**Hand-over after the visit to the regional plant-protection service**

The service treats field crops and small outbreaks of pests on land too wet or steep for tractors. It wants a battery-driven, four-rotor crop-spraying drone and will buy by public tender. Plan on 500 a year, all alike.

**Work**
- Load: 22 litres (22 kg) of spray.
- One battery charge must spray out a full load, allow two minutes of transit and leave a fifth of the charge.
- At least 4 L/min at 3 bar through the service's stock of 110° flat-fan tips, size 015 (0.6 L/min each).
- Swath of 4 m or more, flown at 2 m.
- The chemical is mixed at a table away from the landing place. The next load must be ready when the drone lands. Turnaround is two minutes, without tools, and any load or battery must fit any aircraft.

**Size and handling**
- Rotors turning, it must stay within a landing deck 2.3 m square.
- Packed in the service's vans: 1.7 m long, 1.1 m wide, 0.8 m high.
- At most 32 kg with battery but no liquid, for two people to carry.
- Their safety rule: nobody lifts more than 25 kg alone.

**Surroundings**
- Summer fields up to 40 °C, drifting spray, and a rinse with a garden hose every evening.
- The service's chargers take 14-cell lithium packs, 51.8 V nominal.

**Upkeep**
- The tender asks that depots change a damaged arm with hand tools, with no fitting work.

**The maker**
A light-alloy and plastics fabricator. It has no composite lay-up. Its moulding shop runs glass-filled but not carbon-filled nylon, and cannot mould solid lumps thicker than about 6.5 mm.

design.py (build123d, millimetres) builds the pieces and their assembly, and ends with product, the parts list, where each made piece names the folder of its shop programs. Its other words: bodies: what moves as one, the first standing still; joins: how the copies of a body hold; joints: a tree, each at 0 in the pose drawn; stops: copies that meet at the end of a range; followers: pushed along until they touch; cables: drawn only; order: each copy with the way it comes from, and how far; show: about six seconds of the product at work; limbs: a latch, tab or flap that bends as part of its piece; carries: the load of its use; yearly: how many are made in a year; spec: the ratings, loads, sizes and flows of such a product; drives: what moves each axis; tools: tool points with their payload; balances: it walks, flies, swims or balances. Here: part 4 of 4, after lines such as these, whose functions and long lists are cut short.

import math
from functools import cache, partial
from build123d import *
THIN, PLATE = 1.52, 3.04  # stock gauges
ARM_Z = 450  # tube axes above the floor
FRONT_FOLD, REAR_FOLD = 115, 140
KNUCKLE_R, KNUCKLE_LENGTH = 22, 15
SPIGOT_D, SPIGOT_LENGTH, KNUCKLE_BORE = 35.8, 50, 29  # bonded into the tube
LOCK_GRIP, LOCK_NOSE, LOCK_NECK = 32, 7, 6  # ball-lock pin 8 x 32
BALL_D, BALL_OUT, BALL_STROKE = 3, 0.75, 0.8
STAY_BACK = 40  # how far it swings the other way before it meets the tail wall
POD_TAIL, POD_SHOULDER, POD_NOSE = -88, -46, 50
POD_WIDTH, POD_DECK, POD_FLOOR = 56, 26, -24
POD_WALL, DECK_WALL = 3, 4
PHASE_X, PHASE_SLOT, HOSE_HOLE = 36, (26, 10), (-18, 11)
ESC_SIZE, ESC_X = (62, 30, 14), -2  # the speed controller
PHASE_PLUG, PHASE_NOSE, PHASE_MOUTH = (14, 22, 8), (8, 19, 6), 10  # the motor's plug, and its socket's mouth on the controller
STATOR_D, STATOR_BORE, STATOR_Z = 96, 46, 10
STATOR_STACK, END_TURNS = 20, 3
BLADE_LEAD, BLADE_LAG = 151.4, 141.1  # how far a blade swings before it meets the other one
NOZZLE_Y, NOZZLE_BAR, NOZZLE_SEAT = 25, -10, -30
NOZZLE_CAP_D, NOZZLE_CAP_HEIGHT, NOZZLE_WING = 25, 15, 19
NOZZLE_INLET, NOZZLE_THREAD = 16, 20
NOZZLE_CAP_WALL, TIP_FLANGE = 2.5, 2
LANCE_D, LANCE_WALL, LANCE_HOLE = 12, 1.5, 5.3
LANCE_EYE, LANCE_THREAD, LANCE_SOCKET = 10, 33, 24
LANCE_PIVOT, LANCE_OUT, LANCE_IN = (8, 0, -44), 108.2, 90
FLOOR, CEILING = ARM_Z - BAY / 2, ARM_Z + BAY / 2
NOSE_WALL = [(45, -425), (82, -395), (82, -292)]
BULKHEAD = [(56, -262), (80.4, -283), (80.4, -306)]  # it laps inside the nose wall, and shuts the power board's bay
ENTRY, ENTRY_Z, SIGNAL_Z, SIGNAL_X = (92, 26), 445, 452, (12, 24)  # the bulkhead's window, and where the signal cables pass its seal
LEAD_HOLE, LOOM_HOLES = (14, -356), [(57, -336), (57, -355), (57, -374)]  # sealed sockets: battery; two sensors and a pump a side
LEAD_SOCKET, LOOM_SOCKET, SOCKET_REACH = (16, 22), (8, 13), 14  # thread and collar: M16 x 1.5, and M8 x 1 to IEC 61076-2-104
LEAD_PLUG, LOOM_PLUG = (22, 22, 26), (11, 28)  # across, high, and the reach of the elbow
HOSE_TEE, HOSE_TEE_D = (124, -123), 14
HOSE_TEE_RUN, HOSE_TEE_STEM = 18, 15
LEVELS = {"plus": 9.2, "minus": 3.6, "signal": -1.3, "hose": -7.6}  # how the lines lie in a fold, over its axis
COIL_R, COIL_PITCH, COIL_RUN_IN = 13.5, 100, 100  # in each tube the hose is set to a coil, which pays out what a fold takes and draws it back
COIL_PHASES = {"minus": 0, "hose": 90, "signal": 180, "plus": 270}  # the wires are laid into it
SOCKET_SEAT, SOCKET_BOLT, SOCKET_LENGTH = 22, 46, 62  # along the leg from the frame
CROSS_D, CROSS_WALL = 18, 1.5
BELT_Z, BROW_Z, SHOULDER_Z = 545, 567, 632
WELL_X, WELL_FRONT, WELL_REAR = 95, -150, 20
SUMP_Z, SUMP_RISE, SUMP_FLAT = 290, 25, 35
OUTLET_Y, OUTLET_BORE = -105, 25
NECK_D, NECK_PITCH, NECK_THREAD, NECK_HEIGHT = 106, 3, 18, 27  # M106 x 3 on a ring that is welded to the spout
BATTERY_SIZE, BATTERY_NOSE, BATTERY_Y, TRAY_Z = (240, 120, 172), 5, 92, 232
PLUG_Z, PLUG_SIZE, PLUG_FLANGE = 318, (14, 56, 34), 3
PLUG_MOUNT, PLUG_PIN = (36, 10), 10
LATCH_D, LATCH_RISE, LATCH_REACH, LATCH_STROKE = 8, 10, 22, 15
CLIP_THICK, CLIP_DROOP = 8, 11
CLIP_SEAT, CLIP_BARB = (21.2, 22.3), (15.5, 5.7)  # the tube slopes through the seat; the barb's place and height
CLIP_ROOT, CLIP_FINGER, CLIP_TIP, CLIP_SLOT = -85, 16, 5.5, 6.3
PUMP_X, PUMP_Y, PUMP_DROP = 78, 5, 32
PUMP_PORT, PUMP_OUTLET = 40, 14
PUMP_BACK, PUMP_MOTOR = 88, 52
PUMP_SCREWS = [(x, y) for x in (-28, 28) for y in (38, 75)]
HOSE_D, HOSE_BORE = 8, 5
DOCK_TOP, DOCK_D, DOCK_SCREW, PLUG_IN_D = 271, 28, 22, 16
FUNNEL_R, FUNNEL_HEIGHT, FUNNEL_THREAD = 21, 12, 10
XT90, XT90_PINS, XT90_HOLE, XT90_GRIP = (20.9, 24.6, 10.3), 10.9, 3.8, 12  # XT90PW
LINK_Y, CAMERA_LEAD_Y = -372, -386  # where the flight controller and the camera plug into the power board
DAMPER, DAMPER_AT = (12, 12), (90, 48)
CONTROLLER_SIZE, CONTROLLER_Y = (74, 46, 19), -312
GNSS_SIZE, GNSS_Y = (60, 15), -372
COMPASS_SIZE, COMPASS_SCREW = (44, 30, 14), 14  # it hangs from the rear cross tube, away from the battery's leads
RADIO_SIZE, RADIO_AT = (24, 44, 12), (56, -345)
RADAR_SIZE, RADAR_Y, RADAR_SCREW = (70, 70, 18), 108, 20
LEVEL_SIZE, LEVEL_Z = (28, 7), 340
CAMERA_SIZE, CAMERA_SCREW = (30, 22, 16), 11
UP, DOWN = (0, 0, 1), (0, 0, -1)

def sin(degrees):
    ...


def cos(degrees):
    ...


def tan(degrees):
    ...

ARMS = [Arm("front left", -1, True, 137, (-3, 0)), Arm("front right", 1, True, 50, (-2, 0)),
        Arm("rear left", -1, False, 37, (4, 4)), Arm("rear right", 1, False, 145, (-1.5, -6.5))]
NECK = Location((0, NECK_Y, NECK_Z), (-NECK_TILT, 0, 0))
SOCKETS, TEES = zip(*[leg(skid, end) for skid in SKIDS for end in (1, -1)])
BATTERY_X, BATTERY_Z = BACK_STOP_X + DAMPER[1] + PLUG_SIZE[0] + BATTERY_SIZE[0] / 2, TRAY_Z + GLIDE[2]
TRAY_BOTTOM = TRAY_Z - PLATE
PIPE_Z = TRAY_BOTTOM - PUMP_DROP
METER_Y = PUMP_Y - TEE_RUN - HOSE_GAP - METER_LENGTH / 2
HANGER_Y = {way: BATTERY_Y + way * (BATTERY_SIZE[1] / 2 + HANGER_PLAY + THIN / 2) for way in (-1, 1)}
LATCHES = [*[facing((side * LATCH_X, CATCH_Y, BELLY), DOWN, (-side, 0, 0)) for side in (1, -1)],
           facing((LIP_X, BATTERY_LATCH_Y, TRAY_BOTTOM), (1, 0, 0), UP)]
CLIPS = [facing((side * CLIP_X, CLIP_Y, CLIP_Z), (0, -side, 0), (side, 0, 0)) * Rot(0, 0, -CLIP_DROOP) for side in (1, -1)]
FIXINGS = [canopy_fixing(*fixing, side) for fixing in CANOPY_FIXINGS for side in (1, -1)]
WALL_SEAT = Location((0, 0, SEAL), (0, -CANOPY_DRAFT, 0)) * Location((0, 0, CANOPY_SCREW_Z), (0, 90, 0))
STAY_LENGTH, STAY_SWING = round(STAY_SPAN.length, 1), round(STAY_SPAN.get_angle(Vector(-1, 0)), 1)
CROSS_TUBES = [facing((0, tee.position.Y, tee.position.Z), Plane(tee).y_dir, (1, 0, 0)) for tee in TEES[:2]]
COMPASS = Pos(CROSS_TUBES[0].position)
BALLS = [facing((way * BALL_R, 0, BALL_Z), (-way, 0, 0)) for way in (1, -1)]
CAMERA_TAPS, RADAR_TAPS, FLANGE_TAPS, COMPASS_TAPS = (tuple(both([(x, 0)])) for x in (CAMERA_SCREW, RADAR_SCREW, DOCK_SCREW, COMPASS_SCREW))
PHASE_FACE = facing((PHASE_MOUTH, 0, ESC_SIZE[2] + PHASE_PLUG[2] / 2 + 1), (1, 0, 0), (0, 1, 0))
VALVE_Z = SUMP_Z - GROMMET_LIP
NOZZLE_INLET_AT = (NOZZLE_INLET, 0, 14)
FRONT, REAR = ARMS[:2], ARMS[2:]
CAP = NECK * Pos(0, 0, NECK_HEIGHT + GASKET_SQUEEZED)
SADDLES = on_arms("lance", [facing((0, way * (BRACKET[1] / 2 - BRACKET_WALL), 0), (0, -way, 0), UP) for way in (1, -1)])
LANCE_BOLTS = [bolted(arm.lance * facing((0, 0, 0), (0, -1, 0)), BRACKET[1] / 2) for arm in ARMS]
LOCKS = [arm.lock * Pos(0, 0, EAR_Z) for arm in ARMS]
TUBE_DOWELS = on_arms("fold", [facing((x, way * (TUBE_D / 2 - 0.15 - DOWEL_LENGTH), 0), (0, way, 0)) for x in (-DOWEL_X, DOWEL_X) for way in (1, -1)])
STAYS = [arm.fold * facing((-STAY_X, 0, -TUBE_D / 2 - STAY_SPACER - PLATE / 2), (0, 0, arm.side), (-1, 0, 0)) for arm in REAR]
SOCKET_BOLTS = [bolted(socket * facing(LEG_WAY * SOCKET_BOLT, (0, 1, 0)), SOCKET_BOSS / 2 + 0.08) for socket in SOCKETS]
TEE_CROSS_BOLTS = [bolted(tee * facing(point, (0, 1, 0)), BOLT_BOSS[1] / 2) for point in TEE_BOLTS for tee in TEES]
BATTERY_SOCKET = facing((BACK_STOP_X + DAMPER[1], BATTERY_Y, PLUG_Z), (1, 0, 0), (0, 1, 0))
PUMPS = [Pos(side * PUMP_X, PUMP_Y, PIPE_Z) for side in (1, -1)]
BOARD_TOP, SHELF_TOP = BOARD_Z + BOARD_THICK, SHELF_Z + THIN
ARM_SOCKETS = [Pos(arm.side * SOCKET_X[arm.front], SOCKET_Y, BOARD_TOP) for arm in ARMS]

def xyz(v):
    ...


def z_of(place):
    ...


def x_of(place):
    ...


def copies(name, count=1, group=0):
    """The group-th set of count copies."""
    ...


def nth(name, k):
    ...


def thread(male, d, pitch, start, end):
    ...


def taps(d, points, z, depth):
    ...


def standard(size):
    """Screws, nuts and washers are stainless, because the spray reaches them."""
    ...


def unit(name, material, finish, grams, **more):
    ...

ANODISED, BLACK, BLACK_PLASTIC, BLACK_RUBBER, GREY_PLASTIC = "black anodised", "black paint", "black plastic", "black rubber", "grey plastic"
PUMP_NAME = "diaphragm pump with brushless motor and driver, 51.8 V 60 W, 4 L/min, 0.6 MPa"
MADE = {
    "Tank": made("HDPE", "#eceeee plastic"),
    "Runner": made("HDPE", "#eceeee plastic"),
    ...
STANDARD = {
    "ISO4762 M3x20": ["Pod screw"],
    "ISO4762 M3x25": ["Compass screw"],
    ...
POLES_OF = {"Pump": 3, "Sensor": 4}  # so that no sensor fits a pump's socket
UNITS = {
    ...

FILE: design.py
    "Nozzle body": unit("twin nozzle body with anti-drip valve, 8 mm push-in inlet", "acetal (POM)", "#e8501e plastic", 42, threads=[
        thread(False, LANCE_D, 1, (0, 0, LANCE_SOCKET), (0, 0, -1.5)),
        *[thread(True, NOZZLE_THREAD, 1.5, (0, y, NOZZLE_SEAT), (0, y, NOZZLE_SEAT + 12)) for y in (NOZZLE_Y, -NOZZLE_Y)]]),
    "Nozzle cap": unit("winged nozzle cap M20 x 1.5", "acetal (POM)", "#e8501e plastic", 5,
                       threads=[thread(False, NOZZLE_THREAD, 1.5, (0, 0, NOZZLE_CAP_HEIGHT - NOZZLE_CAP_WALL), (0, 0, 0))]),
    "Spray tip": unit("flat fan spray tip 110-015", "stainless steel", "stainless steel", 4),
    "Vent valve": unit("umbrella vent valve for a 4 mm hole", "silicone", "white plastic", 1),
    "Outlet valve": unit("self-closing push-in tank valve with 50 mesh strainer", "PP", BLACK_PLASTIC, 25),
    "Tank bushing": unit("tank bushing 19 x 25 x 3", "rubber FKM", BLACK_RUBBER, 3),
    "Dock": unit("flanged socket elbow for the tank valve, 12 mm push-in", "PP", BLACK_PLASTIC, 45, threads=[
        *taps(4, FLANGE_TAPS, PUMP_DROP, -7), thread(True, DOCK_D, 1.5, (0, 0, DOCK_TOP - PIPE_Z), (0, 0, DOCK_TOP - PIPE_Z - FUNNEL_THREAD - 3))]),
    "Dock funnel": unit("guide funnel for the valve's socket, M28 x 1.5", "PP", BLACK_PLASTIC, 8,
                        threads=[thread(False, DOCK_D, 1.5, (0, 0, -FUNNEL_THREAD), (0, 0, 0))]),
    "Flow meter": unit("turbine flow meter 0.3 to 10 L/min, 12 V", "acetal (POM)", BLACK_PLASTIC, 55, threads=taps(3, FLANGE_TAPS, PUMP_DROP, -7)),
    "Suction tee": unit("push-in tee 12 mm", "acetal (POM)", BLACK_PLASTIC, 20),
    "Suction hose": unit("polyurethane hose 12 x 8", "TPU", "clear", 3),
    **dict.fromkeys(("Right pressure hose", "Left pressure hose"), unit("polyurethane hose 8 x 5, 1 MPa", "TPU", BLACK_RUBBER, 10)),
    "Hose tee": unit("push-in bulkhead tee 8 mm, M14 x 1", "acetal (POM)", BLACK_PLASTIC, 22,
                     threads=[thread(True, HOSE_TEE_D, 1, (0, 0, 0), (0, 0, -HOSE_TEE_STEM))]),
    "Right pump": unit(PUMP_NAME, "PA6-GF30", BLACK_PLASTIC, 330, threads=taps(4, PUMP_SCREWS, PUMP_DROP, -8)),
    "Left pump": unit(PUMP_NAME, "PA6-GF30", BLACK_PLASTIC, 330, threads=taps(4, PUMP_SCREWS, PUMP_DROP, -8)),
    "Pump rotor": unit(PUMP_NAME, "steel", BLACK, 60),
    "Battery": unit("smart lithium battery 14S 51.8 V 20 Ah, 200 A, 350 A peak, with protection board, thermistor, fuse and power switch", "ABS",
                    "#303236 plastic", 7500),
    "Battery socket": unit("blind-mate anti-spark battery socket with guide pins, 7 mm contacts, 200 A, 350 A peak", "PA6", BLACK_PLASTIC, 75),
    # The two poles are coded differently
    "Lead socket": unit("sealed single-pole board socket M16 x 1.5, IP67, 200 A, 350 A peak", "PA6", BLACK_PLASTIC, 22,
                        threads=[thread(True, LEAD_SOCKET[0], 1.5, (0, 0, 0), (0, 0, -SOCKET_REACH))]),
    "Lead nut": unit("panel nut M16 x 1.5, nickel-plated", "brass", "nickel", 3, threads=[thread(False, LEAD_SOCKET[0], 1.5, (0, 0, 0), (0, 0, 3))]),
    "Lead plug": unit("sealed latching elbow plug for 6 AWG, IP67, 200 A, 350 A peak", "PA6", BLACK_PLASTIC, 28),
    **{f"{use} socket": unit(f"sealed M8 board socket, {poles} poles, IP67, 60 V 4 A", "brass", "nickel", 6,
                             threads=[thread(True, LOOM_SOCKET[0], 1, (0, 0, 0), (0, 0, -SOCKET_REACH))]) for use, poles in POLES_OF.items()},
    **{f"{use} plug": unit(f"sealed M8 cable plug, {poles} poles, IP67, 60 V 4 A", "TPU", BLACK_PLASTIC, 5,
                           threads=[thread(False, LOOM_SOCKET[0], 1, (0, 0, 6), (0, 0, 0))]) for use, poles in POLES_OF.items()},
    "Arm socket": unit("XT90PW board connector, 45 A, 90 A peak", "PA6", "yellow plastic", 8),
    "Arm plug": unit("XT90 cable plug, 45 A, 90 A peak", "PA6", "yellow plastic", 8),
    "Flight controller": unit("spraying flight controller with inertial sensors and barometer, 12 V 2 W", "aluminium", GREY_PLASTIC, 90),
    "GNSS receiver": unit("satellite receiver, 5 V 0.5 W", "ABS", BLACK_PLASTIC, 45),
    "Compass": unit("potted three-axis compass with CAN, 12 V 0.3 W", "ABS", BLACK_PLASTIC, 20, threads=taps(3, COMPASS_TAPS, -CROSS_D / 2, -9)),
    "Radio": unit("control and video link with two antennas, 12 V 2 W", "ABS", BLACK_PLASTIC, 25),
    "Camera": unit("forward camera, 12 V 1 W", "ABS", BLACK_PLASTIC, 20, threads=taps(3, CAMERA_TAPS, 0, 8)),
    "Radar": unit("terrain radar 24 GHz, 12 V 1.5 W", "ABS", BLACK_PLASTIC, 90, threads=taps(3, RADAR_TAPS, 0, 8)),
    "Level sensor": unit("contactless level sensor, 12 V", "ABS", BLACK_PLASTIC, 8),
    **dict.fromkeys(("Damper", "Socket mount"),  # rubber between two steel caps
                    unit("rubber bobbin mount 12 x 12, M3 both ends", "steel", BLACK_RUBBER, 4,
                         threads=[*taps(3, [(0, 0)], 0, 5.5), *taps(3, [(0, 0)], DAMPER[1], -5.5)])),
    "Pod grommet": unit("rubber grommet 10 x 16 x 3", "rubber EPDM", BLACK_RUBBER, 1),
    "Entry seal": unit("split cable-entry seal 92 x 26 for twelve cables, IP65", "rubber EPDM", BLACK_RUBBER, 15),
    "Canopy washer": unit("rubber sealing washer 3 x 7 x 1", "rubber EPDM", BLACK_RUBBER, 0.1),
    "Canopy seal": unit("self-adhesive foam tape 3 x 2.7", "foam", BLACK_RUBBER, 3),
}

SUCTION_ENDS = [("Dock-1", "Flow meter-1"), ("Flow meter-1", "Suction tee-1"), ("Suction tee-1", "Right pump-1"), ("Suction tee-1", "Left pump-1")]
bodies = {"frame": [], "tank": ["Tank-1", *copies("Runner", 2), "Neck ring-1", "Tank bushing-1", "Outlet valve-1", "Valve O-ring-1"],
          "cap": ["Cap-1", "Cap gasket-1", "Vent valve-1"], "battery": ["Battery-1"]}
joins = [["Neck ring-1", "Tank-1", "weld"], ["Tank bushing-1", "Tank-1", "press"], ["Outlet valve-1", "Tank bushing-1", "press"],
         ["Canopy seal-1", "Upper plate-1", "glue"], ["Vent valve-1", "Cap-1", "press"], ["Cap gasket-1", "Cap-1", "press"],
         ["Level sensor-1", "Front hanger-1", "glue"], *[[name, "Tank-1", "weld"] for name in copies("Runner", 2)],
         *[[wall, plate, "glue"] for wall in ("Nose wall-1", "Bulkhead-1") for plate in ("Lower plate-1", "Upper plate-1")],
         ["Bulkhead-1", "Nose wall-1", "glue"], ["Camera-1", "Nose wall-1", "glue"],
         *[[name, "Power board-1", "solder"] for name in copies("Lead socket", 2) + copies("Sensor socket", 4) + copies("Pump socket", 2)],
         *[[nth("Lead plug", k), nth("Lead socket", k), "press"] for k in range(2)],
         *[[name, "Avionics shelf-1", "glue"] for name in ("Flight controller-1", "GNSS receiver-1", "Radio-1")],
         *[[name, "Upper plate-1", "glue"] for name in copies("Tank pad", 6)],
         *[[name, "Upper plate-1", "press"] for name in copies("Deck nut", 6) + copies("Key plug", 6)],
         *[[name, "Lower plate-1", "press"]
           for name in copies("Standoff", 4) + copies("Latch nut", 4) + copies("Glide nut", 4, 1) + copies("Floor nut", 16)],
         *[[name, "Belly tray-1", "press"] for name in copies("Glide nut", 4) + copies("Tray nut", 2) + copies("Latch nut", 2, 2)],
         *[[name, "Front hanger-1", "press"] for name in copies("Clip stud", 4)],
         *[[name, ("Front hanger-1", "Rear hanger-1")[k // 2 % 2], "press"] for k, name in enumerate(copies("Hanger nut", 8))],
         *[[nth("Canopy nut", k), nth("Canopy angle", k), "press"] for k in range(4)],
         *[[nth("Foot", k), nth("Skid", k // 2), "press"] for k in range(4)],
         *[[nth("Stub collar", k), nth("Rear stub", k), "glue"] for k in range(2)],
         *[[nth("Suction hose", k), name, "press"] for k, ends in enumerate(SUCTION_ENDS) for name in ends],
         *[[f"{side} pressure hose-1", name, "press"] for k, side in enumerate(("Right", "Left")) for name in (f"{side} pump-1", nth("Hose tee", k))]]
joints, stops, drives = [], [], []


def joint(name, kind, on, at, axis, **more):
    joints.append({"name": name, "type": kind, "on": on, "moves": name, "at": xyz(at), "axis": xyz(axis), **more})


def tube_of(k, kind):
    return nth(f"{'Front' if k < 2 else 'Rear'} {kind}", k % 2)


def blades_of(k):
    hand = ARMS[k].hand
    return copies("Blade CCW" if hand > 0 else "Blade CW", 2, sum(arm.hand == hand for arm in ARMS[:k]))


def released(arm):
    """The lock pin's button is pressed."""
    return {f"{arm.name} ball {n}": BALL_STROKE for n in (1, 2)}


def stowed(arm):
    """Blades laid outward, lance up and the lock pin drawn: the arm is ready to fold."""
    return {f"{arm.name} rotor": arm.hand * ((arm.heading + 90 - arm.turn + 180) % 360 - 180),
            f"{arm.name} blade 1": -90 - arm.lags[0], f"{arm.name} blade 2": 90 - arm.lags[1],
            f"{arm.name} lance": LANCE_IN, **released(arm), f"{arm.name} lock": LOCK_TRAVEL}


LOCK_TRAVEL = LOCK_GRIP + LOCK_NOSE + 1  # once the arm is folded, the pin goes back into the fork's empty ears and locks there
limbs, followers = [], []
for k, arm in enumerate(ARMS):
    name, tube = arm.name, tube_of(k, "tube")
    one = {piece: nth(piece, k) for piece in [*MADE, *UNITS, *sum(STANDARD.values(), [])]}
    bodies[f"{name} arm"] = [tube, *[one[p] for p in ("Tongue", "Pod top", "Pod tub", "Pod clamp", "Pod grommet", "Tube screw", "Speed controller",
                                                      "Phase plug", "Motor base", "Stator", "Outer spacer", "Lance bracket", "Lance bolt",
                                                      "Lance nut")],
                             nth("Fold liner", 2 * k + 1), *copies("Tube dowel", 2, 2 * k + 1), *([] if arm.front else [nth("Stay screw", k)]),
                             *[c for p, n in (("Fold bush", 2), ("Pod screw", 4), ("Motor screw", 4), ("Bearing outer ring", 2),
                                              ("Bracket screw", 2)) for c in copies(p, n, k)]]
    bodies[f"{name} rotor"] = [*[one[p] for p in ("Bell", "Magnet ring", "Motor shaft", "Shaft retainer", "Retainer screw", "Blade hub",
                                                  "Blade strap")],
                               *[c for p, n in (("Bearing inner ring", 2), ("Inner spacer", 2), ("Hub screw", 4), ("Blade washer", 4),
                                                ("Pivot sleeve", 2), ("Blade O-ring", 2), ("Bolt washer", 2), ("Blade bolt", 2))
                                 for c in copies(p, n, k)]]
    bodies[f"{name} lance"] = [one["Lance"], one["Jam nut"], one["Nozzle body"],
                               *[c for p in ("Saddle washer", "Spray tip", "Nozzle cap") for c in copies(p, 2, k)]]
    bodies[f"{name} lock"] = [one["Lock pin"]]
    for half, (knuckle_copy, tube_copy) in enumerate([(one["Fork"], tube_of(k, "stub")), (one["Tongue"], tube)], 2 * k):
        joins += [[tube_copy, knuckle_copy, "glue"], [nth("Fold liner", half), knuckle_copy, "glue"],
                  *[[pin, knuckle_copy, "press"] for pin in copies("Tube dowel", 2, half)]]
    joins += [[tube, one["Pod top"], "clamp"], [tube, one["Pod clamp"], "clamp"],
              [one["Phase plug"], one["Speed controller"], "press"],
              *[[tube_of(k, "stub"), clamp, "clamp"] for clamp in (one["Lower clamp"], one["Upper clamp"])],
              *[[bush, one["Tongue"], "press"] for bush in copies("Fold bush", 2, k)], [one["Speed controller"], one["Pod top"], "glue"],
              [one["Stator"], one["Motor base"], "glue"], [one["Magnet ring"], one["Bell"], "glue"], [one["Motor shaft"], one["Bell"], "press"],
              *[[ring, one["Motor base"], "press"] for ring in copies("Bearing outer ring", 2, k)],
              *[[ring, one["Motor shaft"], "press"] for ring in copies("Bearing inner ring", 2, k)],
              [one["Arm socket"], "Power board-1", "solder"], [one["Arm plug"], one["Arm socket"], "press"]]

    if arm.front:
        fold, ahead = FRONT_FOLD, {f"{rear.name} lance": LANCE_IN for rear in REAR}
    else:
        fold, ahead = REAR_FOLD, {**stowed(FRONT[k - 2]), f"{FRONT[k - 2].name} arm": FRONT_FOLD}
    balls = copies("Lock ball", 2, k)
    joint(f"{name} lock", "slide", "frame", LOCKS[k].position, z_of(LOCKS[k]), range=[0, LOCK_TRAVEL], comes_out=True, after=released(arm),
          holds_by=[balls[0], one["Fork"]])
    for ball_name, ball, place in zip(released(arm), balls, BALLS):
        bodies[ball_name] = [ball]
        joint(ball_name, "slide", f"{name} lock", (LOCKS[k] * place).position, z_of(LOCKS[k] * place), range=[0, BALL_STROKE],
              holds_by=[ball, one["Lock pin"]])
    # The lock pin holds an arm open. Folded, a front arm snaps into its clip, and a rear arm is hooked by its stay.
    joint(f"{name} arm", "hinge", "frame", arm.fold_axis.position, arm.fold_axis.direction, range=[0, fold], after={**ahead, **stowed(arm)},
          holds_by=[one["Lock pin"], nth("Fold bush", 2 * k + 1)])
    stops.append({"joint": f"{name} arm", "at": 0, "between": [one["Tongue"], one["Fork"]]})
    stops.append({"joint": f"{name} arm", "at": fold, "between": [tube, nth("Stowage clip", 1 - k)] if arm.front else [one["Tongue"], one["Fork"]]})
    if arm.front:
        clip, clip_copy, middle = CLIPS[1 - k], nth("Stowage clip", 1 - k), -CLIP_SEAT[1] - CLIP_FINGER / 2
        limbs.append({"name": f"{name} clip", "of": clip_copy, "range": [0, 3],
                      "at": xyz((clip * Pos(CLIP_ROOT, middle)).position), "axis": xyz(-z_of(clip)),
                      "box": [[CLIP_ROOT + 3, middle - CLIP_FINGER, -CLIP_THICK], [2 * CLIP_BARB[0], CLIP_BARB[1] - CLIP_SEAT[1], CLIP_THICK]]})
        followers.append({"joint": f"{name} clip", "between": [clip_copy, tube], "toward": -1})
    else:
        bodies[f"{name} stay"] = [nth("Stay", k - 2)]
        joint(f"{name} stay", "hinge", "frame", STAYS[k - 2].position, z_of(STAYS[k - 2]), range=[-STAY_BACK, STAY_SWING],
              after={**ahead, **stowed(arm), f"{name} arm": fold}, holds_by=[nth("Stay wave washer", k - 2), nth("Stay", k - 2)])
        stops.append({"joint": f"{name} stay", "at": STAY_SWING, "between": [nth("Stay", k - 2), nth("Stay screw", k)]})
    joint(f"{name} rotor", "hinge", f"{name} arm", arm.motor.position, (0, 0, arm.hand))
    drives.append({"joint": f"{name} rotor", "by": [one["Stator"], one["Magnet ring"]], "rated": 4.5, "peak": 9, "speed": 27000})
    for n, (pivot, lag, blade_copy) in enumerate(zip(arm.pivots, arm.lags, blades_of(k)), 1):
        back, forth = (BLADE_LAG, BLADE_LEAD)[::arm.hand]
        bodies[f"{name} blade {n}"] = [blade_copy]
        joint(f"{name} blade {n}", "hinge", f"{name} rotor", pivot.position, UP, range=[-back - lag, forth - lag],
              holds_by=[nth("Blade washer", 4 * k + 2 * n - 2), blade_copy], after={f"{name} blade {3 - n}": -arm.lags[2 - n]})
    joint(f"{name} lance", "hinge", f"{name} arm", arm.lance.position, Plane(arm.lance).y_dir, range=[-LANCE_OUT, LANCE_IN],
          holds_by=[nth("Saddle washer", 2 * k), one["Lance bracket"]])
    stops += [{"joint": f"{name} lance", "at": LANCE_IN, "between": [one["Nozzle body"], tube]},
              {"joint": f"{name} lance", "at": -LANCE_OUT, "between": [one["Lance"], one["Pod tub"]]}]

for k, name in enumerate(("right tank latch", "left tank latch", "battery latch")):
    bodies[name] = [nth("Latch bolt", k)]
    joint(name, "slide", "frame", (LATCHES[k] * Pos(0, 0, LATCH_RISE)).position, -x_of(LATCHES[k]), range=[0, LATCH_STROKE],
          holds_by=[nth("Latch bolt", k), nth("Latch case", k)])
for k, side in enumerate(("Right", "Left")):
    name = f"{side.lower()} pump"
    bodies[name] = [nth("Pump rotor", k)]
    joint(name, "hinge", "frame", PUMPS[k].position, (0, 1, 0))
    drives.append({"joint": name, "by": [f"{side} pump-1", nth("Pump rotor", k)], "rated": 0.16, "peak": 0.4, "speed": 18000})
# The hand lifts the tank out; in flight its weight and the two latches hold it
joint("tank", "slide", "frame", (0, OUTLET_Y, VALVE_Z), UP, range=[0, 260], comes_out=True, holds_by="hand",
      after={"right tank latch": LATCH_STROKE, "left tank latch": LATCH_STROKE})
joint("cap", "screw", "tank", CAP.position, z_of(CAP), pitch=NECK_PITCH, range=[0, 7 * 360], comes_out=True)
joint("battery", "slide", "frame", (BATTERY_X, BATTERY_Y, BATTERY_Z), (1, 0, 0), range=[0, BATTERY_SIZE[0] + 10], comes_out=True,
      after={"battery latch": LATCH_STROKE})
stops += [{"joint": "tank", "at": 0, "between": ["Tank-1", "Tank pad-1"]},
          {"joint": "battery", "at": 0, "between": ["Battery-1", "Battery socket-1"]}]


# ---------------------------------------------------------------- lines
def bends(d, corners):
    """Straight runs, bent on 3.3 diameters. A corner is a point of the frame, or (body, point)."""
    owners, points = zip(*[(c[0], Vector(c[1])) if isinstance(c, tuple) and isinstance(c[0], str) else ("frame", Vector(c)) for c in corners])
    ways = [(b - a).normalized() for a, b in zip(points, points[1:])]
    through = [(owners[0], points[0], ways[0])]
    for owner, point, a, b in zip(owners[1:], points[1:], ways, ways[1:]):
        reach = 3.3 * d * tan(a.get_angle(b) / 2)
        through += [(owner, point - a * reach, a), (owner, point + b * reach, b)] if reach > 1 else [(owner, point, b)]
    return [*through, (owners[-1], points[-1], ways[-1])]


def run(d, finish, corners, rest=()):
    """A cable or hose."""
    return {"d": d, "finish": finish, "through": [[owner, xyz(point), xyz(way)] for owner, point, way in [*bends(d, corners), *rest]]}


def axis_at(arm, x, z):
    """The corner at which a line that runs at this x meets the arm's axis."""
    start, way = arm.pod.position, x_of(arm.pod)
    return start + way * ((arm.side * x - start.X) / way.X) + Vector(0, 0, z - ARM_Z)


COIL_END = POD_SHOULDER - 2


def coil(arm, line, y, z):
    """A line's turns in the tube, from its level in the fold to (y, z) before the pod."""
    start = -arm.reach + SPIGOT_LENGTH
    steps = round(6 * (COIL_END - start) / COIL_PITCH)

    def point(x):
        angle = COIL_PHASES[line] + 360 * (x - start - COIL_RUN_IN / 2) / COIL_PITCH
        turn = Vector(x, COIL_R * sin(angle), COIL_R * cos(angle))
        for end, away in ((Vector(x, 0, LEVELS[line]), x - start), (Vector(x, y, z), COIL_END - x)):
            turn = end + (turn - end) * sin(90 * min(away / COIL_RUN_IN, 1)) ** 2
        return (arm.pod * Pos(turn)).position

    places = [start + (COIL_END - start) * n / steps for n in range(steps)]
    return [(f"{arm.name} arm", point(x), (point(x + 0.1) - point(x - 0.1)).normalized()) for x in places]


def down_arm(arm, line, d, finish, feed, y, z, rest):
    """A line from its feed through stub, fold and tube, and on from (y, z) before the pod."""
    at, body = lambda *p: (arm.pod * Pos(*p)).position, f"{arm.name} arm"
    fold = [at(-arm.reach - KNUCKLE_LENGTH, 0, LEVELS[line]), (body, at(-arm.reach + KNUCKLE_LENGTH, 0, LEVELS[line]))]
    return run(d, finish, [*feed, *fold], [*coil(arm, line, y, z), *bends(d, [(body, at(COIL_END, y, z)), *rest])])


def to_arm(arm, line, x, height):
    """Corners from a hole in the bulkhead's seal to an arm's mouth; the rear lines pass round the tank's well."""
    s, z, lane = arm.side, ARM_Z + LEVELS[line], 14
    behind = (x, BULKHEAD[0][1] + 10, height)
    if arm.front:
        return [behind, axis_at(arm, lane, z)]
    return [behind, (s * lane, WELL_FRONT - 10, z), (s * (WELL_X + 11), WELL_FRONT - 10, z), axis_at(arm, WELL_X + 11, z)]


def arm_lines(k, arm):
    s, body, back = arm.side, f"{arm.name} arm", ESC_X - ESC_SIZE[0] / 2
    at = lambda *p: (body, (arm.pod * Pos(*p)).position)
    lines = []
    for line, pin, y, finish in (("plus", 1, -7, "red rubber"), ("minus", -1, 0, BLACK_RUBBER)):
        plug = ARM_SOCKETS[k].position + Vector(pin * XT90_PINS / 2, XT90[1] + XT90_GRIP, XT90[2] / 2)
        lines.append(down_arm(arm, line, 5.5, finish, [plug, *to_arm(arm, line, plug.X, plug.Z)], y, 11, [at(back, y, 11)]))
    x, y, z = s * SIGNAL_X[arm.front], CONTROLLER_Y + CONTROLLER_SIZE[1] / 2, SHELF_TOP + 9
    feed = [(x, y, z), (x, y + 13.3, z), (x, y + 13.3, SIGNAL_Z), *to_arm(arm, "signal", x, SIGNAL_Z)]
    lines.append(down_arm(arm, "signal", 4, "grey rubber", feed, 6.5, 11, [at(back, 6.5, 11)]))
    x, z = ESC_X + PHASE_MOUTH + PHASE_PLUG[0], POD_DECK - DECK_WALL - PHASE_FACE.position.Z
    for y in (-5, 0, 5):
        lines.append(run(4, BLACK_RUBBER, [at(x, y, z), at(PHASE_X, y, z), at(PHASE_X, y, POD_DECK + STATOR_Z - END_TURNS)]))
    (x, y), z = HOSE_TEE, ARM_Z + LEVELS["hose"]
    feed = [(s * x, y - HOSE_TEE_RUN, z), (s * x, y - 45, z), (s * 46, y - 45, z),
            axis_at(arm, 46, z)] if arm.front else [(s * x, y + HOSE_TEE_RUN, z), axis_at(arm, x, z)]
    inlet, lance_body = (arm.nozzle * Pos(NOZZLE_INLET_AT)).position, f"{arm.name} lance"
    bow = [at(x, HOSE_HOLE[1], z)[1] for x, z in ((HOSE_HOLE[0], -70), (-40, -125), (LANCE_PIVOT[0] + NOZZLE_INLET, -205))]
    rest = [at(*HOSE_HOLE, 2), at(*HOSE_HOLE, LANCE_PIVOT[2]), *[(lance_body, p) for p in (*bow, inlet + Vector(0, 0, 50), inlet)]]
    lines.append(down_arm(arm, "hose", HOSE_D, BLACK_RUBBER, feed, HOSE_HOLE[1], 2, rest))
    return lines


def loom(side, k, z):
    """Corners from under the well, forward under the frame and up to the plug in the k-th socket of a side."""
    (x, y), plug, step = LOOM_HOLES[k], FLOOR - SOCKET_REACH - LOOM_PLUG[1], 8 * k
    low = plug - 12 - step
    return [(side * x, WELL_FRONT - 15 - step, z), (side * x, WELL_FRONT - 45 - step, low), (side * x, y, low), (side * x, y, plug)]


def body_lines():
    lines, x = [], BATTERY_SOCKET.position.X + PLUG_SIZE[0] / 2
    elbow = FLOOR - SOCKET_REACH - LEAD_PLUG[1] / 2
    for way, z, finish in ((1, 388, "red rubber"), (-1, 378, BLACK_RUBBER)):
        y, (hole_x, hole_y) = BATTERY_Y + way * PLUG_PIN, LEAD_HOLE
        lines.append(run(9, finish, [(x, y, PLUG_Z + PLUG_SIZE[2] / 2), (x, y, z), (x, 0, z), (-WELL_X - 13, -60, z), (-WELL_X - 13, -128, z),
                                     (-way * hole_x, -240, z), (-way * hole_x, -300, elbow), (-way * hole_x, hole_y + LEAD_PLUG[2], elbow)]))
    for s in (1, -1):
        lines.append(run(5, "grey rubber", [(s * (PUMP_X - PUMP_MOTOR / 2), 60, PIPE_Z), (s * 32, 60, PIPE_Z), (s * 32, 25, PIPE_Z - 18),
                                            (s * 40, -20, PIPE_Z - 18), *loom(s, 2, 205)]))
    y, z = HANGER_Y[-1] - THIN / 2 - LEVEL_SIZE[1] / 2, TRAY_BOTTOM - RADAR_SIZE[2] / 2
    compass, lane = COMPASS.position - Vector(0, COMPASS_SIZE[1] / 2, COMPASS_SIZE[2]), RADAR_SIZE[0] / 2 + 4.5
    lines += [run(3, "grey rubber", [(14, METER_Y, 212), (LOOM_HOLES[0][0], METER_Y, 212), *loom(1, 0, 224)]),
              run(3, "grey rubber", [compass, compass - Vector(0, 15, 0), (lane, 195, z + 2), (lane, -120, z + 2), *loom(1, 1, 215)]),
              run(3, "grey rubber", [(-33, RADAR_Y - RADAR_SIZE[1] / 2, z - 4), (-33, -20, z - 4), *loom(-1, 1, 224)]),
              run(3, "grey rubber", [(0, y, LEVEL_Z - LEVEL_SIZE[0] / 2), (0, y, 270), (-46, -30, 262), *loom(-1, 0, 262)])]
    lens, back, z = NOSE_WALL[0][1] + THIN / 2 + CAMERA_SIZE[2], CONTROLLER_Y + CONTROLLER_SIZE[1] / 2, SHELF_TOP + 9
    lines += [run(3, "grey rubber", [(0, lens, ARM_Z), (0, CAMERA_LEAD_Y, ARM_Z), (0, CAMERA_LEAD_Y, BOARD_TOP)]),
              run(5, "grey rubber", [(0, LINK_Y, BOARD_TOP), (0, LINK_Y, CEILING - 10), (0, back + 17, CEILING - 10), (0, back + 17, z),
                                     (0, back, z)]),
              run(3, "grey rubber", [(0, GNSS_Y + GNSS_SIZE[0] / 2, z - 3), (0, CONTROLLER_Y - CONTROLLER_SIZE[1] / 2, z - 3)]),
              run(3, "grey rubber", [(RADIO_AT[0], RADIO_AT[1] + RADIO_SIZE[1] / 2, z - 3), (RADIO_AT[0], CONTROLLER_Y + 5, z - 3),
                                     (CONTROLLER_SIZE[0] / 2, CONTROLLER_Y + 5, z - 3)])]
    return lines


# ---------------------------------------------------------------- order of assembly
def put(names, way=None, travel=30, **more):
    """way: a direction, or a place along whose Z the copies come."""
    step = {"put": [names] if isinstance(names, str) else names, **more}
    return step if way is None else {**step, "from": xyz(z_of(way) if isinstance(way, Location) else way), "travel": travel}


def aside(name, steps, way=None, travel=30, **more):
    return [{"group": name, "steps": steps}, put(f"@{name}", way, travel, **more)]


def cross_bolt(name, k, nut, places):
    return [put(nth(name, k), places[0], 55), put(nth("Leg nut", nut), places[1], 15)]


def skid_steps(k):
    steps = [put(nth("Skid", k)), *[put(name, along=nth("Skid", k)) for name in copies("Foot", 2, k)]]
    for n in (2 * k, 2 * k + 1):
        steps += [put(nth("Leg socket", n), TEES[n], SOCKET_LENGTH), *cross_bolt("Socket bolt", n, n, SOCKET_BOLTS[n])]
    return steps


def latch_steps(k):
    return [put([nth("Latch case", k), nth("Latch bolt", k)], LATCHES[k], 40), put(copies("Latch screw", 2, k), LATCHES[k], 20)]


def drawn_back(*latches):
    return {nth("Latch bolt", k): xyz(x_of(LATCHES[k]) * -LATCH_STROKE) for k in latches}


def knuckle_steps(k, half, tube, way):
    """Liner and tube are bonded to a fork (half 0) or a tongue (1), and two dowels pin the tube while the glue is wet."""
    n = 2 * k + half
    return [put(nth("Fold liner", n), -way, 25), put(tube, way, 60), *[put(nth("Tube dowel", m), TUBE_DOWELS[m], 10) for m in (2 * n, 2 * n + 1)]]


def motor_steps(k, name):
    rings = list(zip(copies("Bearing outer ring", 2, k), copies("Bearing inner ring", 2, k)))
    lower, upper = copies("Inner spacer", 2, k)
    bell = [put(nth("Bell", k)), put(nth("Motor shaft", k), UP, 50), put(nth("Magnet ring", k), DOWN, 40), put(upper, DOWN, 45)]
    return [put(nth("Motor base", k)), put(list(rings[1]), DOWN, 40), put([nth("Outer spacer", k), lower], DOWN), put(list(rings[0]), DOWN),
            put(nth("Stator", k), UP, 35),
            *aside(f"{name} bell", bell, UP, 40), put(nth("Shaft retainer", k), DOWN), put(nth("Retainer screw", k), DOWN)]


def arm_steps(k, arm):
    name, out, pin = arm.name, x_of(arm.pod), z_of(arm.fold)
    washers = copies("Blade washer", 4, k)
    lance_steps = [put(nth("Lance", k)), put(nth("Jam nut", k), DOWN, 40), put(nth("Nozzle body", k), DOWN), put(copies("Spray tip", 2, k), DOWN),
                   put(copies("Nozzle cap", 2, k), DOWN), *[put(nth("Saddle washer", n), -z_of(SADDLES[n]), 10) for n in (2 * k, 2 * k + 1)]]
    stub = [put(nth("Fork", k)), *knuckle_steps(k, 0, tube_of(k, "stub"), -out)]
    if not arm.front:
        stub += [put(nth("Stub collar", k - 2), -out, 90), put(nth("Collar screw", k - 2), UP),
                 *[put(nth(piece, k - 2), DOWN, 15) for piece in ("Stay spacer", "Stay", "Stay wave washer", "Stay screw")]]
    balls = {ball: xyz(z_of(LOCKS[k] * place) * BALL_STROKE) for ball, place in zip(copies("Lock ball", 2, k), BALLS)}
    return [put(nth("Tongue", k)), put(copies("Fold bush", 2, k), pin), *knuckle_steps(k, 1, tube_of(k, "tube"), out),
            *([] if arm.front else [put(nth("Stay screw", k), DOWN, 15)]), put(nth("Pod clamp", k), DOWN),
            *aside(f"{name} pod top", [put(nth("Pod top", k)), put(nth("Speed controller", k), DOWN)], UP), put(nth("Tube screw", k), UP),
            put(copies("Pod screw", 4, k), UP), *aside(f"{name} motor", motor_steps(k, name), UP), put(nth("Phase plug", k), out, 10),
            *aside(f"{name} pod tub", [put(nth("Pod tub", k)), put(nth("Pod grommet", k), DOWN)], DOWN), put(copies("Motor screw", 4, k), DOWN, 65),
            put(nth("Lance bracket", k), DOWN), put(copies("Bracket screw", 2, k), DOWN, 45), *aside(f"{name} nozzles", lance_steps, DOWN),
            put(nth("Lance bolt", k), LANCE_BOLTS[k][0], 35), put(nth("Lance nut", k), LANCE_BOLTS[k][1], 15),
            put(nth("Blade hub", k), UP), put(copies("Hub screw", 4, k), UP), put(copies("Pivot sleeve", 2, k), UP),
            put(copies("Blade O-ring", 2, k), UP), put(washers[::2], UP), put(blades_of(k), UP), put(washers[1::2], UP),
            put(nth("Blade strap", k), UP), put(copies("Bolt washer", 2, k), UP), put(copies("Blade bolt", 2, k), UP, 55),
            *aside(f"{name} stub", stub, -out), put(nth("Hinge pin", k), pin, 55), put(nth("Hinge washer", k), -pin, 15),
            put(nth("Hinge nut", k), -pin, 15), put([nth("Lock pin", k), *balls], pin, 45, aside=balls)]


def bay_steps():
    left, right, front, rear = (-1, 0, 0), (1, 0, 0), (0, -1, 0), (0, 1, 0)
    suction = [put("Suction tee-1"), put("Suction hose-2", front), put("Flow meter-1", front), put("Suction hose-1", front),
               put("Dock-1", front), put("Suction hose-3", right),
               put(["Right pump-1", "Pump rotor-1"], right), put("Suction hose-4", left), put(["Left pump-1", "Pump rotor-2"], left)]
    hangers = [[put(name), put(copies("Hanger nut", 2, k), UP, 10), put(copies("Hanger nut", 2, k + 2), DOWN, 10)]
               for k, name in enumerate(("Front hanger-1", "Rear hanger-1"))]
    hangers[0] += [put(copies("Clip stud", 4), rear), put(copies("Stowage clip", 2), front), put(copies("Clip washer", 4), front),
                   put(copies("Clip nut", 4), front), put("Level sensor-1", front)]
    return [put("Belly tray-1"), put(copies("Glide nut", 4) + copies("Tray nut", 2), DOWN), put(copies("Latch nut", 2, 2), left, 10),
            put(copies("Glide", 2), UP), put(copies("Glide screw", 4), UP), put(copies("Socket mount", 4), right), put(copies("Socket screw", 4), left),
            put("Battery socket-1", right), put(copies("Socket screw", 4, 1), right), *aside("suction line", suction, DOWN, 50),
            put(copies("Pump screw", 10), UP), put("Dock funnel-1", UP),
            put("Radar-1", DOWN, 70), put(copies("Sensor screw", 4), UP), *aside("front hanger", hangers[0], UP),
            *aside("rear hanger", hangers[1], UP), put(copies("Hanger screw", 4), DOWN, 70)]


ORDER = [
    put("Lower plate-1"), put(copies("Standoff", 4), DOWN), put(copies("Latch nut", 4) + copies("Glide nut", 4, 1) + copies("Floor nut", 16), UP),
    put(copies("Glide", 2, 1), DOWN), put(copies("Glide screw", 4, 1), DOWN), put(copies("Hose tee", 2), UP),
    put(copies("Bulkhead nut", 2), DOWN), put(copies("Spacer", 6) + copies("Lower clamp", 4), UP),
    put(copies("Spacer screw", 6) + copies("Clamp screw", 16), DOWN),
    *aside("battery bay", bay_steps(), DOWN), put(copies("Hanger screw", 4, 1) + copies("Tray screw", 2), UP),
    put(["Right pressure hose-1", "Left pressure hose-1"], in_place="threaded"),
    *aside("right skid", skid_steps(0), (1, 0, 0), 200), *aside("left skid", skid_steps(1), (-1, 0, 0), 200), put(copies("Leg screw", 16), DOWN, 20),
    *[put(nth("Cross tube", k), tube, 40) for k, tube in enumerate(CROSS_TUBES)],
    *[put(nth(name, k), Plane(tee).y_dir * way) for k, tee in enumerate(TEES) for name, way in (("Left tee half", 1), ("Right tee half", -1))],
    *[step for n, places in enumerate(TEE_CROSS_BOLTS) for step in cross_bolt("Tee bolt", n, 4 + n, places)],
    put("Compass-1", DOWN), put(copies("Compass screw", 2), UP),
    *[step for k, arm in enumerate(ARMS) for step in aside(f"{arm.name} arm", arm_steps(k, arm), UP, 60)], put(copies("Upper clamp", 4), UP),
    put(copies("Clamp bolt", 16), UP), put(copies("Stub screw", 4), DOWN),
    *aside("nose wall", [put("Nose wall-1"), put("Camera-1", (0, 1, 0)), put(copies("Camera screw", 2), (0, -1, 0))], UP, 70),
    *aside("bulkhead", [put("Bulkhead-1"), put("Entry seal-1", (0, 1, 0), 10)], UP, 70), put(["Tail wall-1", *copies("Side wall", 2)], UP, 70),
    *aside("upper plate", [put("Upper plate-1"), put(copies("Deck nut", 6), DOWN), put(copies("Damper", 4), UP),
                           put(copies("Damper screw", 4), DOWN)], UP),
    put(copies("Spacer screw", 6, 1) + copies("Plate screw", 16), UP), put(copies("Key plug", 6), UP),
    *aside("power board", [put("Power board-1"), put(copies("Arm socket", 4), UP),
                           put(copies("Lead socket", 2) + copies("Sensor socket", 4) + copies("Pump socket", 2), DOWN)], UP, 80),
    put(copies("Board screw", 4), UP), put(copies("Arm plug", 4), (0, 1, 0), 13), put(copies("Lead nut", 2) + copies("Loom nut", 6), DOWN),
    put(copies("Lead plug", 2) + copies("Sensor plug", 4) + copies("Pump plug", 2), DOWN),
    put("Avionics shelf-1", UP), put(copies("Damper screw", 4, 1), UP), put(["Flight controller-1", "GNSS receiver-1", "Radio-1"], UP),
    put("Rim-1", UP),

    *[step for k, fixing in enumerate(FIXINGS)
      for step in aside(f"angle {k + 1}", [put(nth("Canopy angle", k)), put(nth("Canopy nut", k), -z_of(fixing * WALL_SEAT))], UP)],
    put(copies("Deck screw", 6), UP), put("Canopy seal-1", UP), put("Canopy-1", UP, 90),
    *[put(nth(name, k), fixing * WALL_SEAT) for k, fixing in enumerate(FIXINGS) for name in ("Canopy washer", "Canopy screw")],
    put(copies("Tank pad", 6), UP), *[step for k in range(3) for step in latch_steps(k)],
    *aside("tank", [put("Tank-1"), put("Runner-1", (1, 0, 0)), put("Runner-2", (-1, 0, 0)), put("Neck ring-1", NECK), put("Tank bushing-1", DOWN),
                    put("Outlet valve-1", DOWN, 50), put("Valve O-ring-1", DOWN),
                    *aside("cap", [put("Cap-1"), put("Vent valve-1", -z_of(CAP)), put("Cap gasket-1", -z_of(CAP))], CAP)],
           UP, 260, aside=drawn_back(0, 1)),
    put("Battery-1", (1, 0, 0), BATTERY_SIZE[0] + 20, aside=drawn_back(2))]

PRESSED = {name: value for arm in ARMS for name, value in released(arm).items()}
PARKED = {name: value for arm in ARMS for name, value in stowed(arm).items() if name not in PRESSED}
SPIN = [f"{arm.name} rotor" for arm in ARMS] + ["right pump", "left pump"]

product = {
    "name": "Four-rotor crop-spraying drone, 22 litres",
    "yearly": 500,
    "pieces": {**{name: {"folder": name.lower().replace(" ", "_"), **piece} for name, piece in MADE.items()},
               **{name: standard(size) for size, names in STANDARD.items() for name in names}, **UNITS},
    "bodies": bodies, "joins": joins, "joints": joints, "stops": stops, "limbs": limbs, "followers": followers, "drives": drives,
    "tools": [{"on": "Tank-1", "at": [0, 0, BELT_Z], "payload_kg": 22}],
    "balances": True,
    # 51.8 V, 139 A in a loaded hover and 320 A for seconds: battery (its own switch, fuse and protection) - floating socket - two 6 AWG leads -
    # sealed plugs under the nose - power board, on which a 60 V diode clamps surges below the converters' 100 V.
    # Each rotor: XT90 on the power board - two 10 AWG wires - 80 A speed controller in the pod - keyed plug - three phase wires.
    # A rotor hovers under a full tank at 3,250 rpm with 124 N, 4.6 N m and 34 A; at 4,300 rpm it gives 220 N with 8 N m and 80 A.
    # The motors are sensorless: no encoder, no brake.
    # Each speed controller's throttle and telemetry: a signal cable from the flight controller.
    # Each pump, 51.8 V and 1.2 A with its own driver: a 4 A fuse that breaks 1,500 A - M8 plug - one cable with supply and PWM.
    # Two converters of 12 V, 1 A, each with its fuse. One feeds only the flight controller (by the link cable), and the other stands in for it.
    # The other feeds camera, radar, compass, flow meter and level sensor, each through its own resettable fuse, plug and cable.
    # Radar and compass have a CAN bus each. The flight controller feeds the satellite receiver and the radio.
    # Stop: the transmitter disarms motors and pumps; the battery's switch cuts everything.
    # If one rotor fails, the flight controller stops the other three within half a second.
    # Liquid: tank - valve - dock - flow meter - tee - two pumps - one 8 mm hose a side - bulkhead tee - through each arm - nozzles.
    "cables": [*body_lines(), *[line for k, arm in enumerate(ARMS) for line in arm_lines(k, arm)]],
    "order": ORDER,
    "show": [{"move": PRESSED, "seconds": 0.1}, {"move": PARKED, "seconds": 0.8},
             {"move": {f"{arm.name} arm": FRONT_FOLD for arm in FRONT}, "seconds": 0.7},
             {"move": {f"{arm.name} arm": REAR_FOLD for arm in REAR}, "seconds": 0.7},
             *[{"move": {f"{arm.name} stay": swing for arm in REAR}, "seconds": 0.3} for swing in (STAY_SWING, 0)],
             {"move": {f"{arm.name} arm": 0 for arm in REAR}, "seconds": 0.5},
             {"move": {f"{arm.name} arm": 0 for arm in FRONT}, "seconds": 0.5}, {"move": dict.fromkeys(PARKED, 0), "seconds": 0.6},
             {"move": dict.fromkeys(PRESSED, 0), "seconds": 0.1}, {"move": dict.fromkeys(SPIN, 2880), "seconds": 2.7, "steady": True}],
    "carries": [{"on": ["Tank-1"], "newtons": 216}],
    "spec": {"grams": 26000, "volts": 51.8, "watts": 7200,
             "flows": [{"of": "water", "bar": 0.1, "in": [0, OUTLET_Y, SUMP_Z], "out": [PUMP_X - PUMP_PORT, PUMP_Y, PIPE_Z], "bore": 6}]},
}
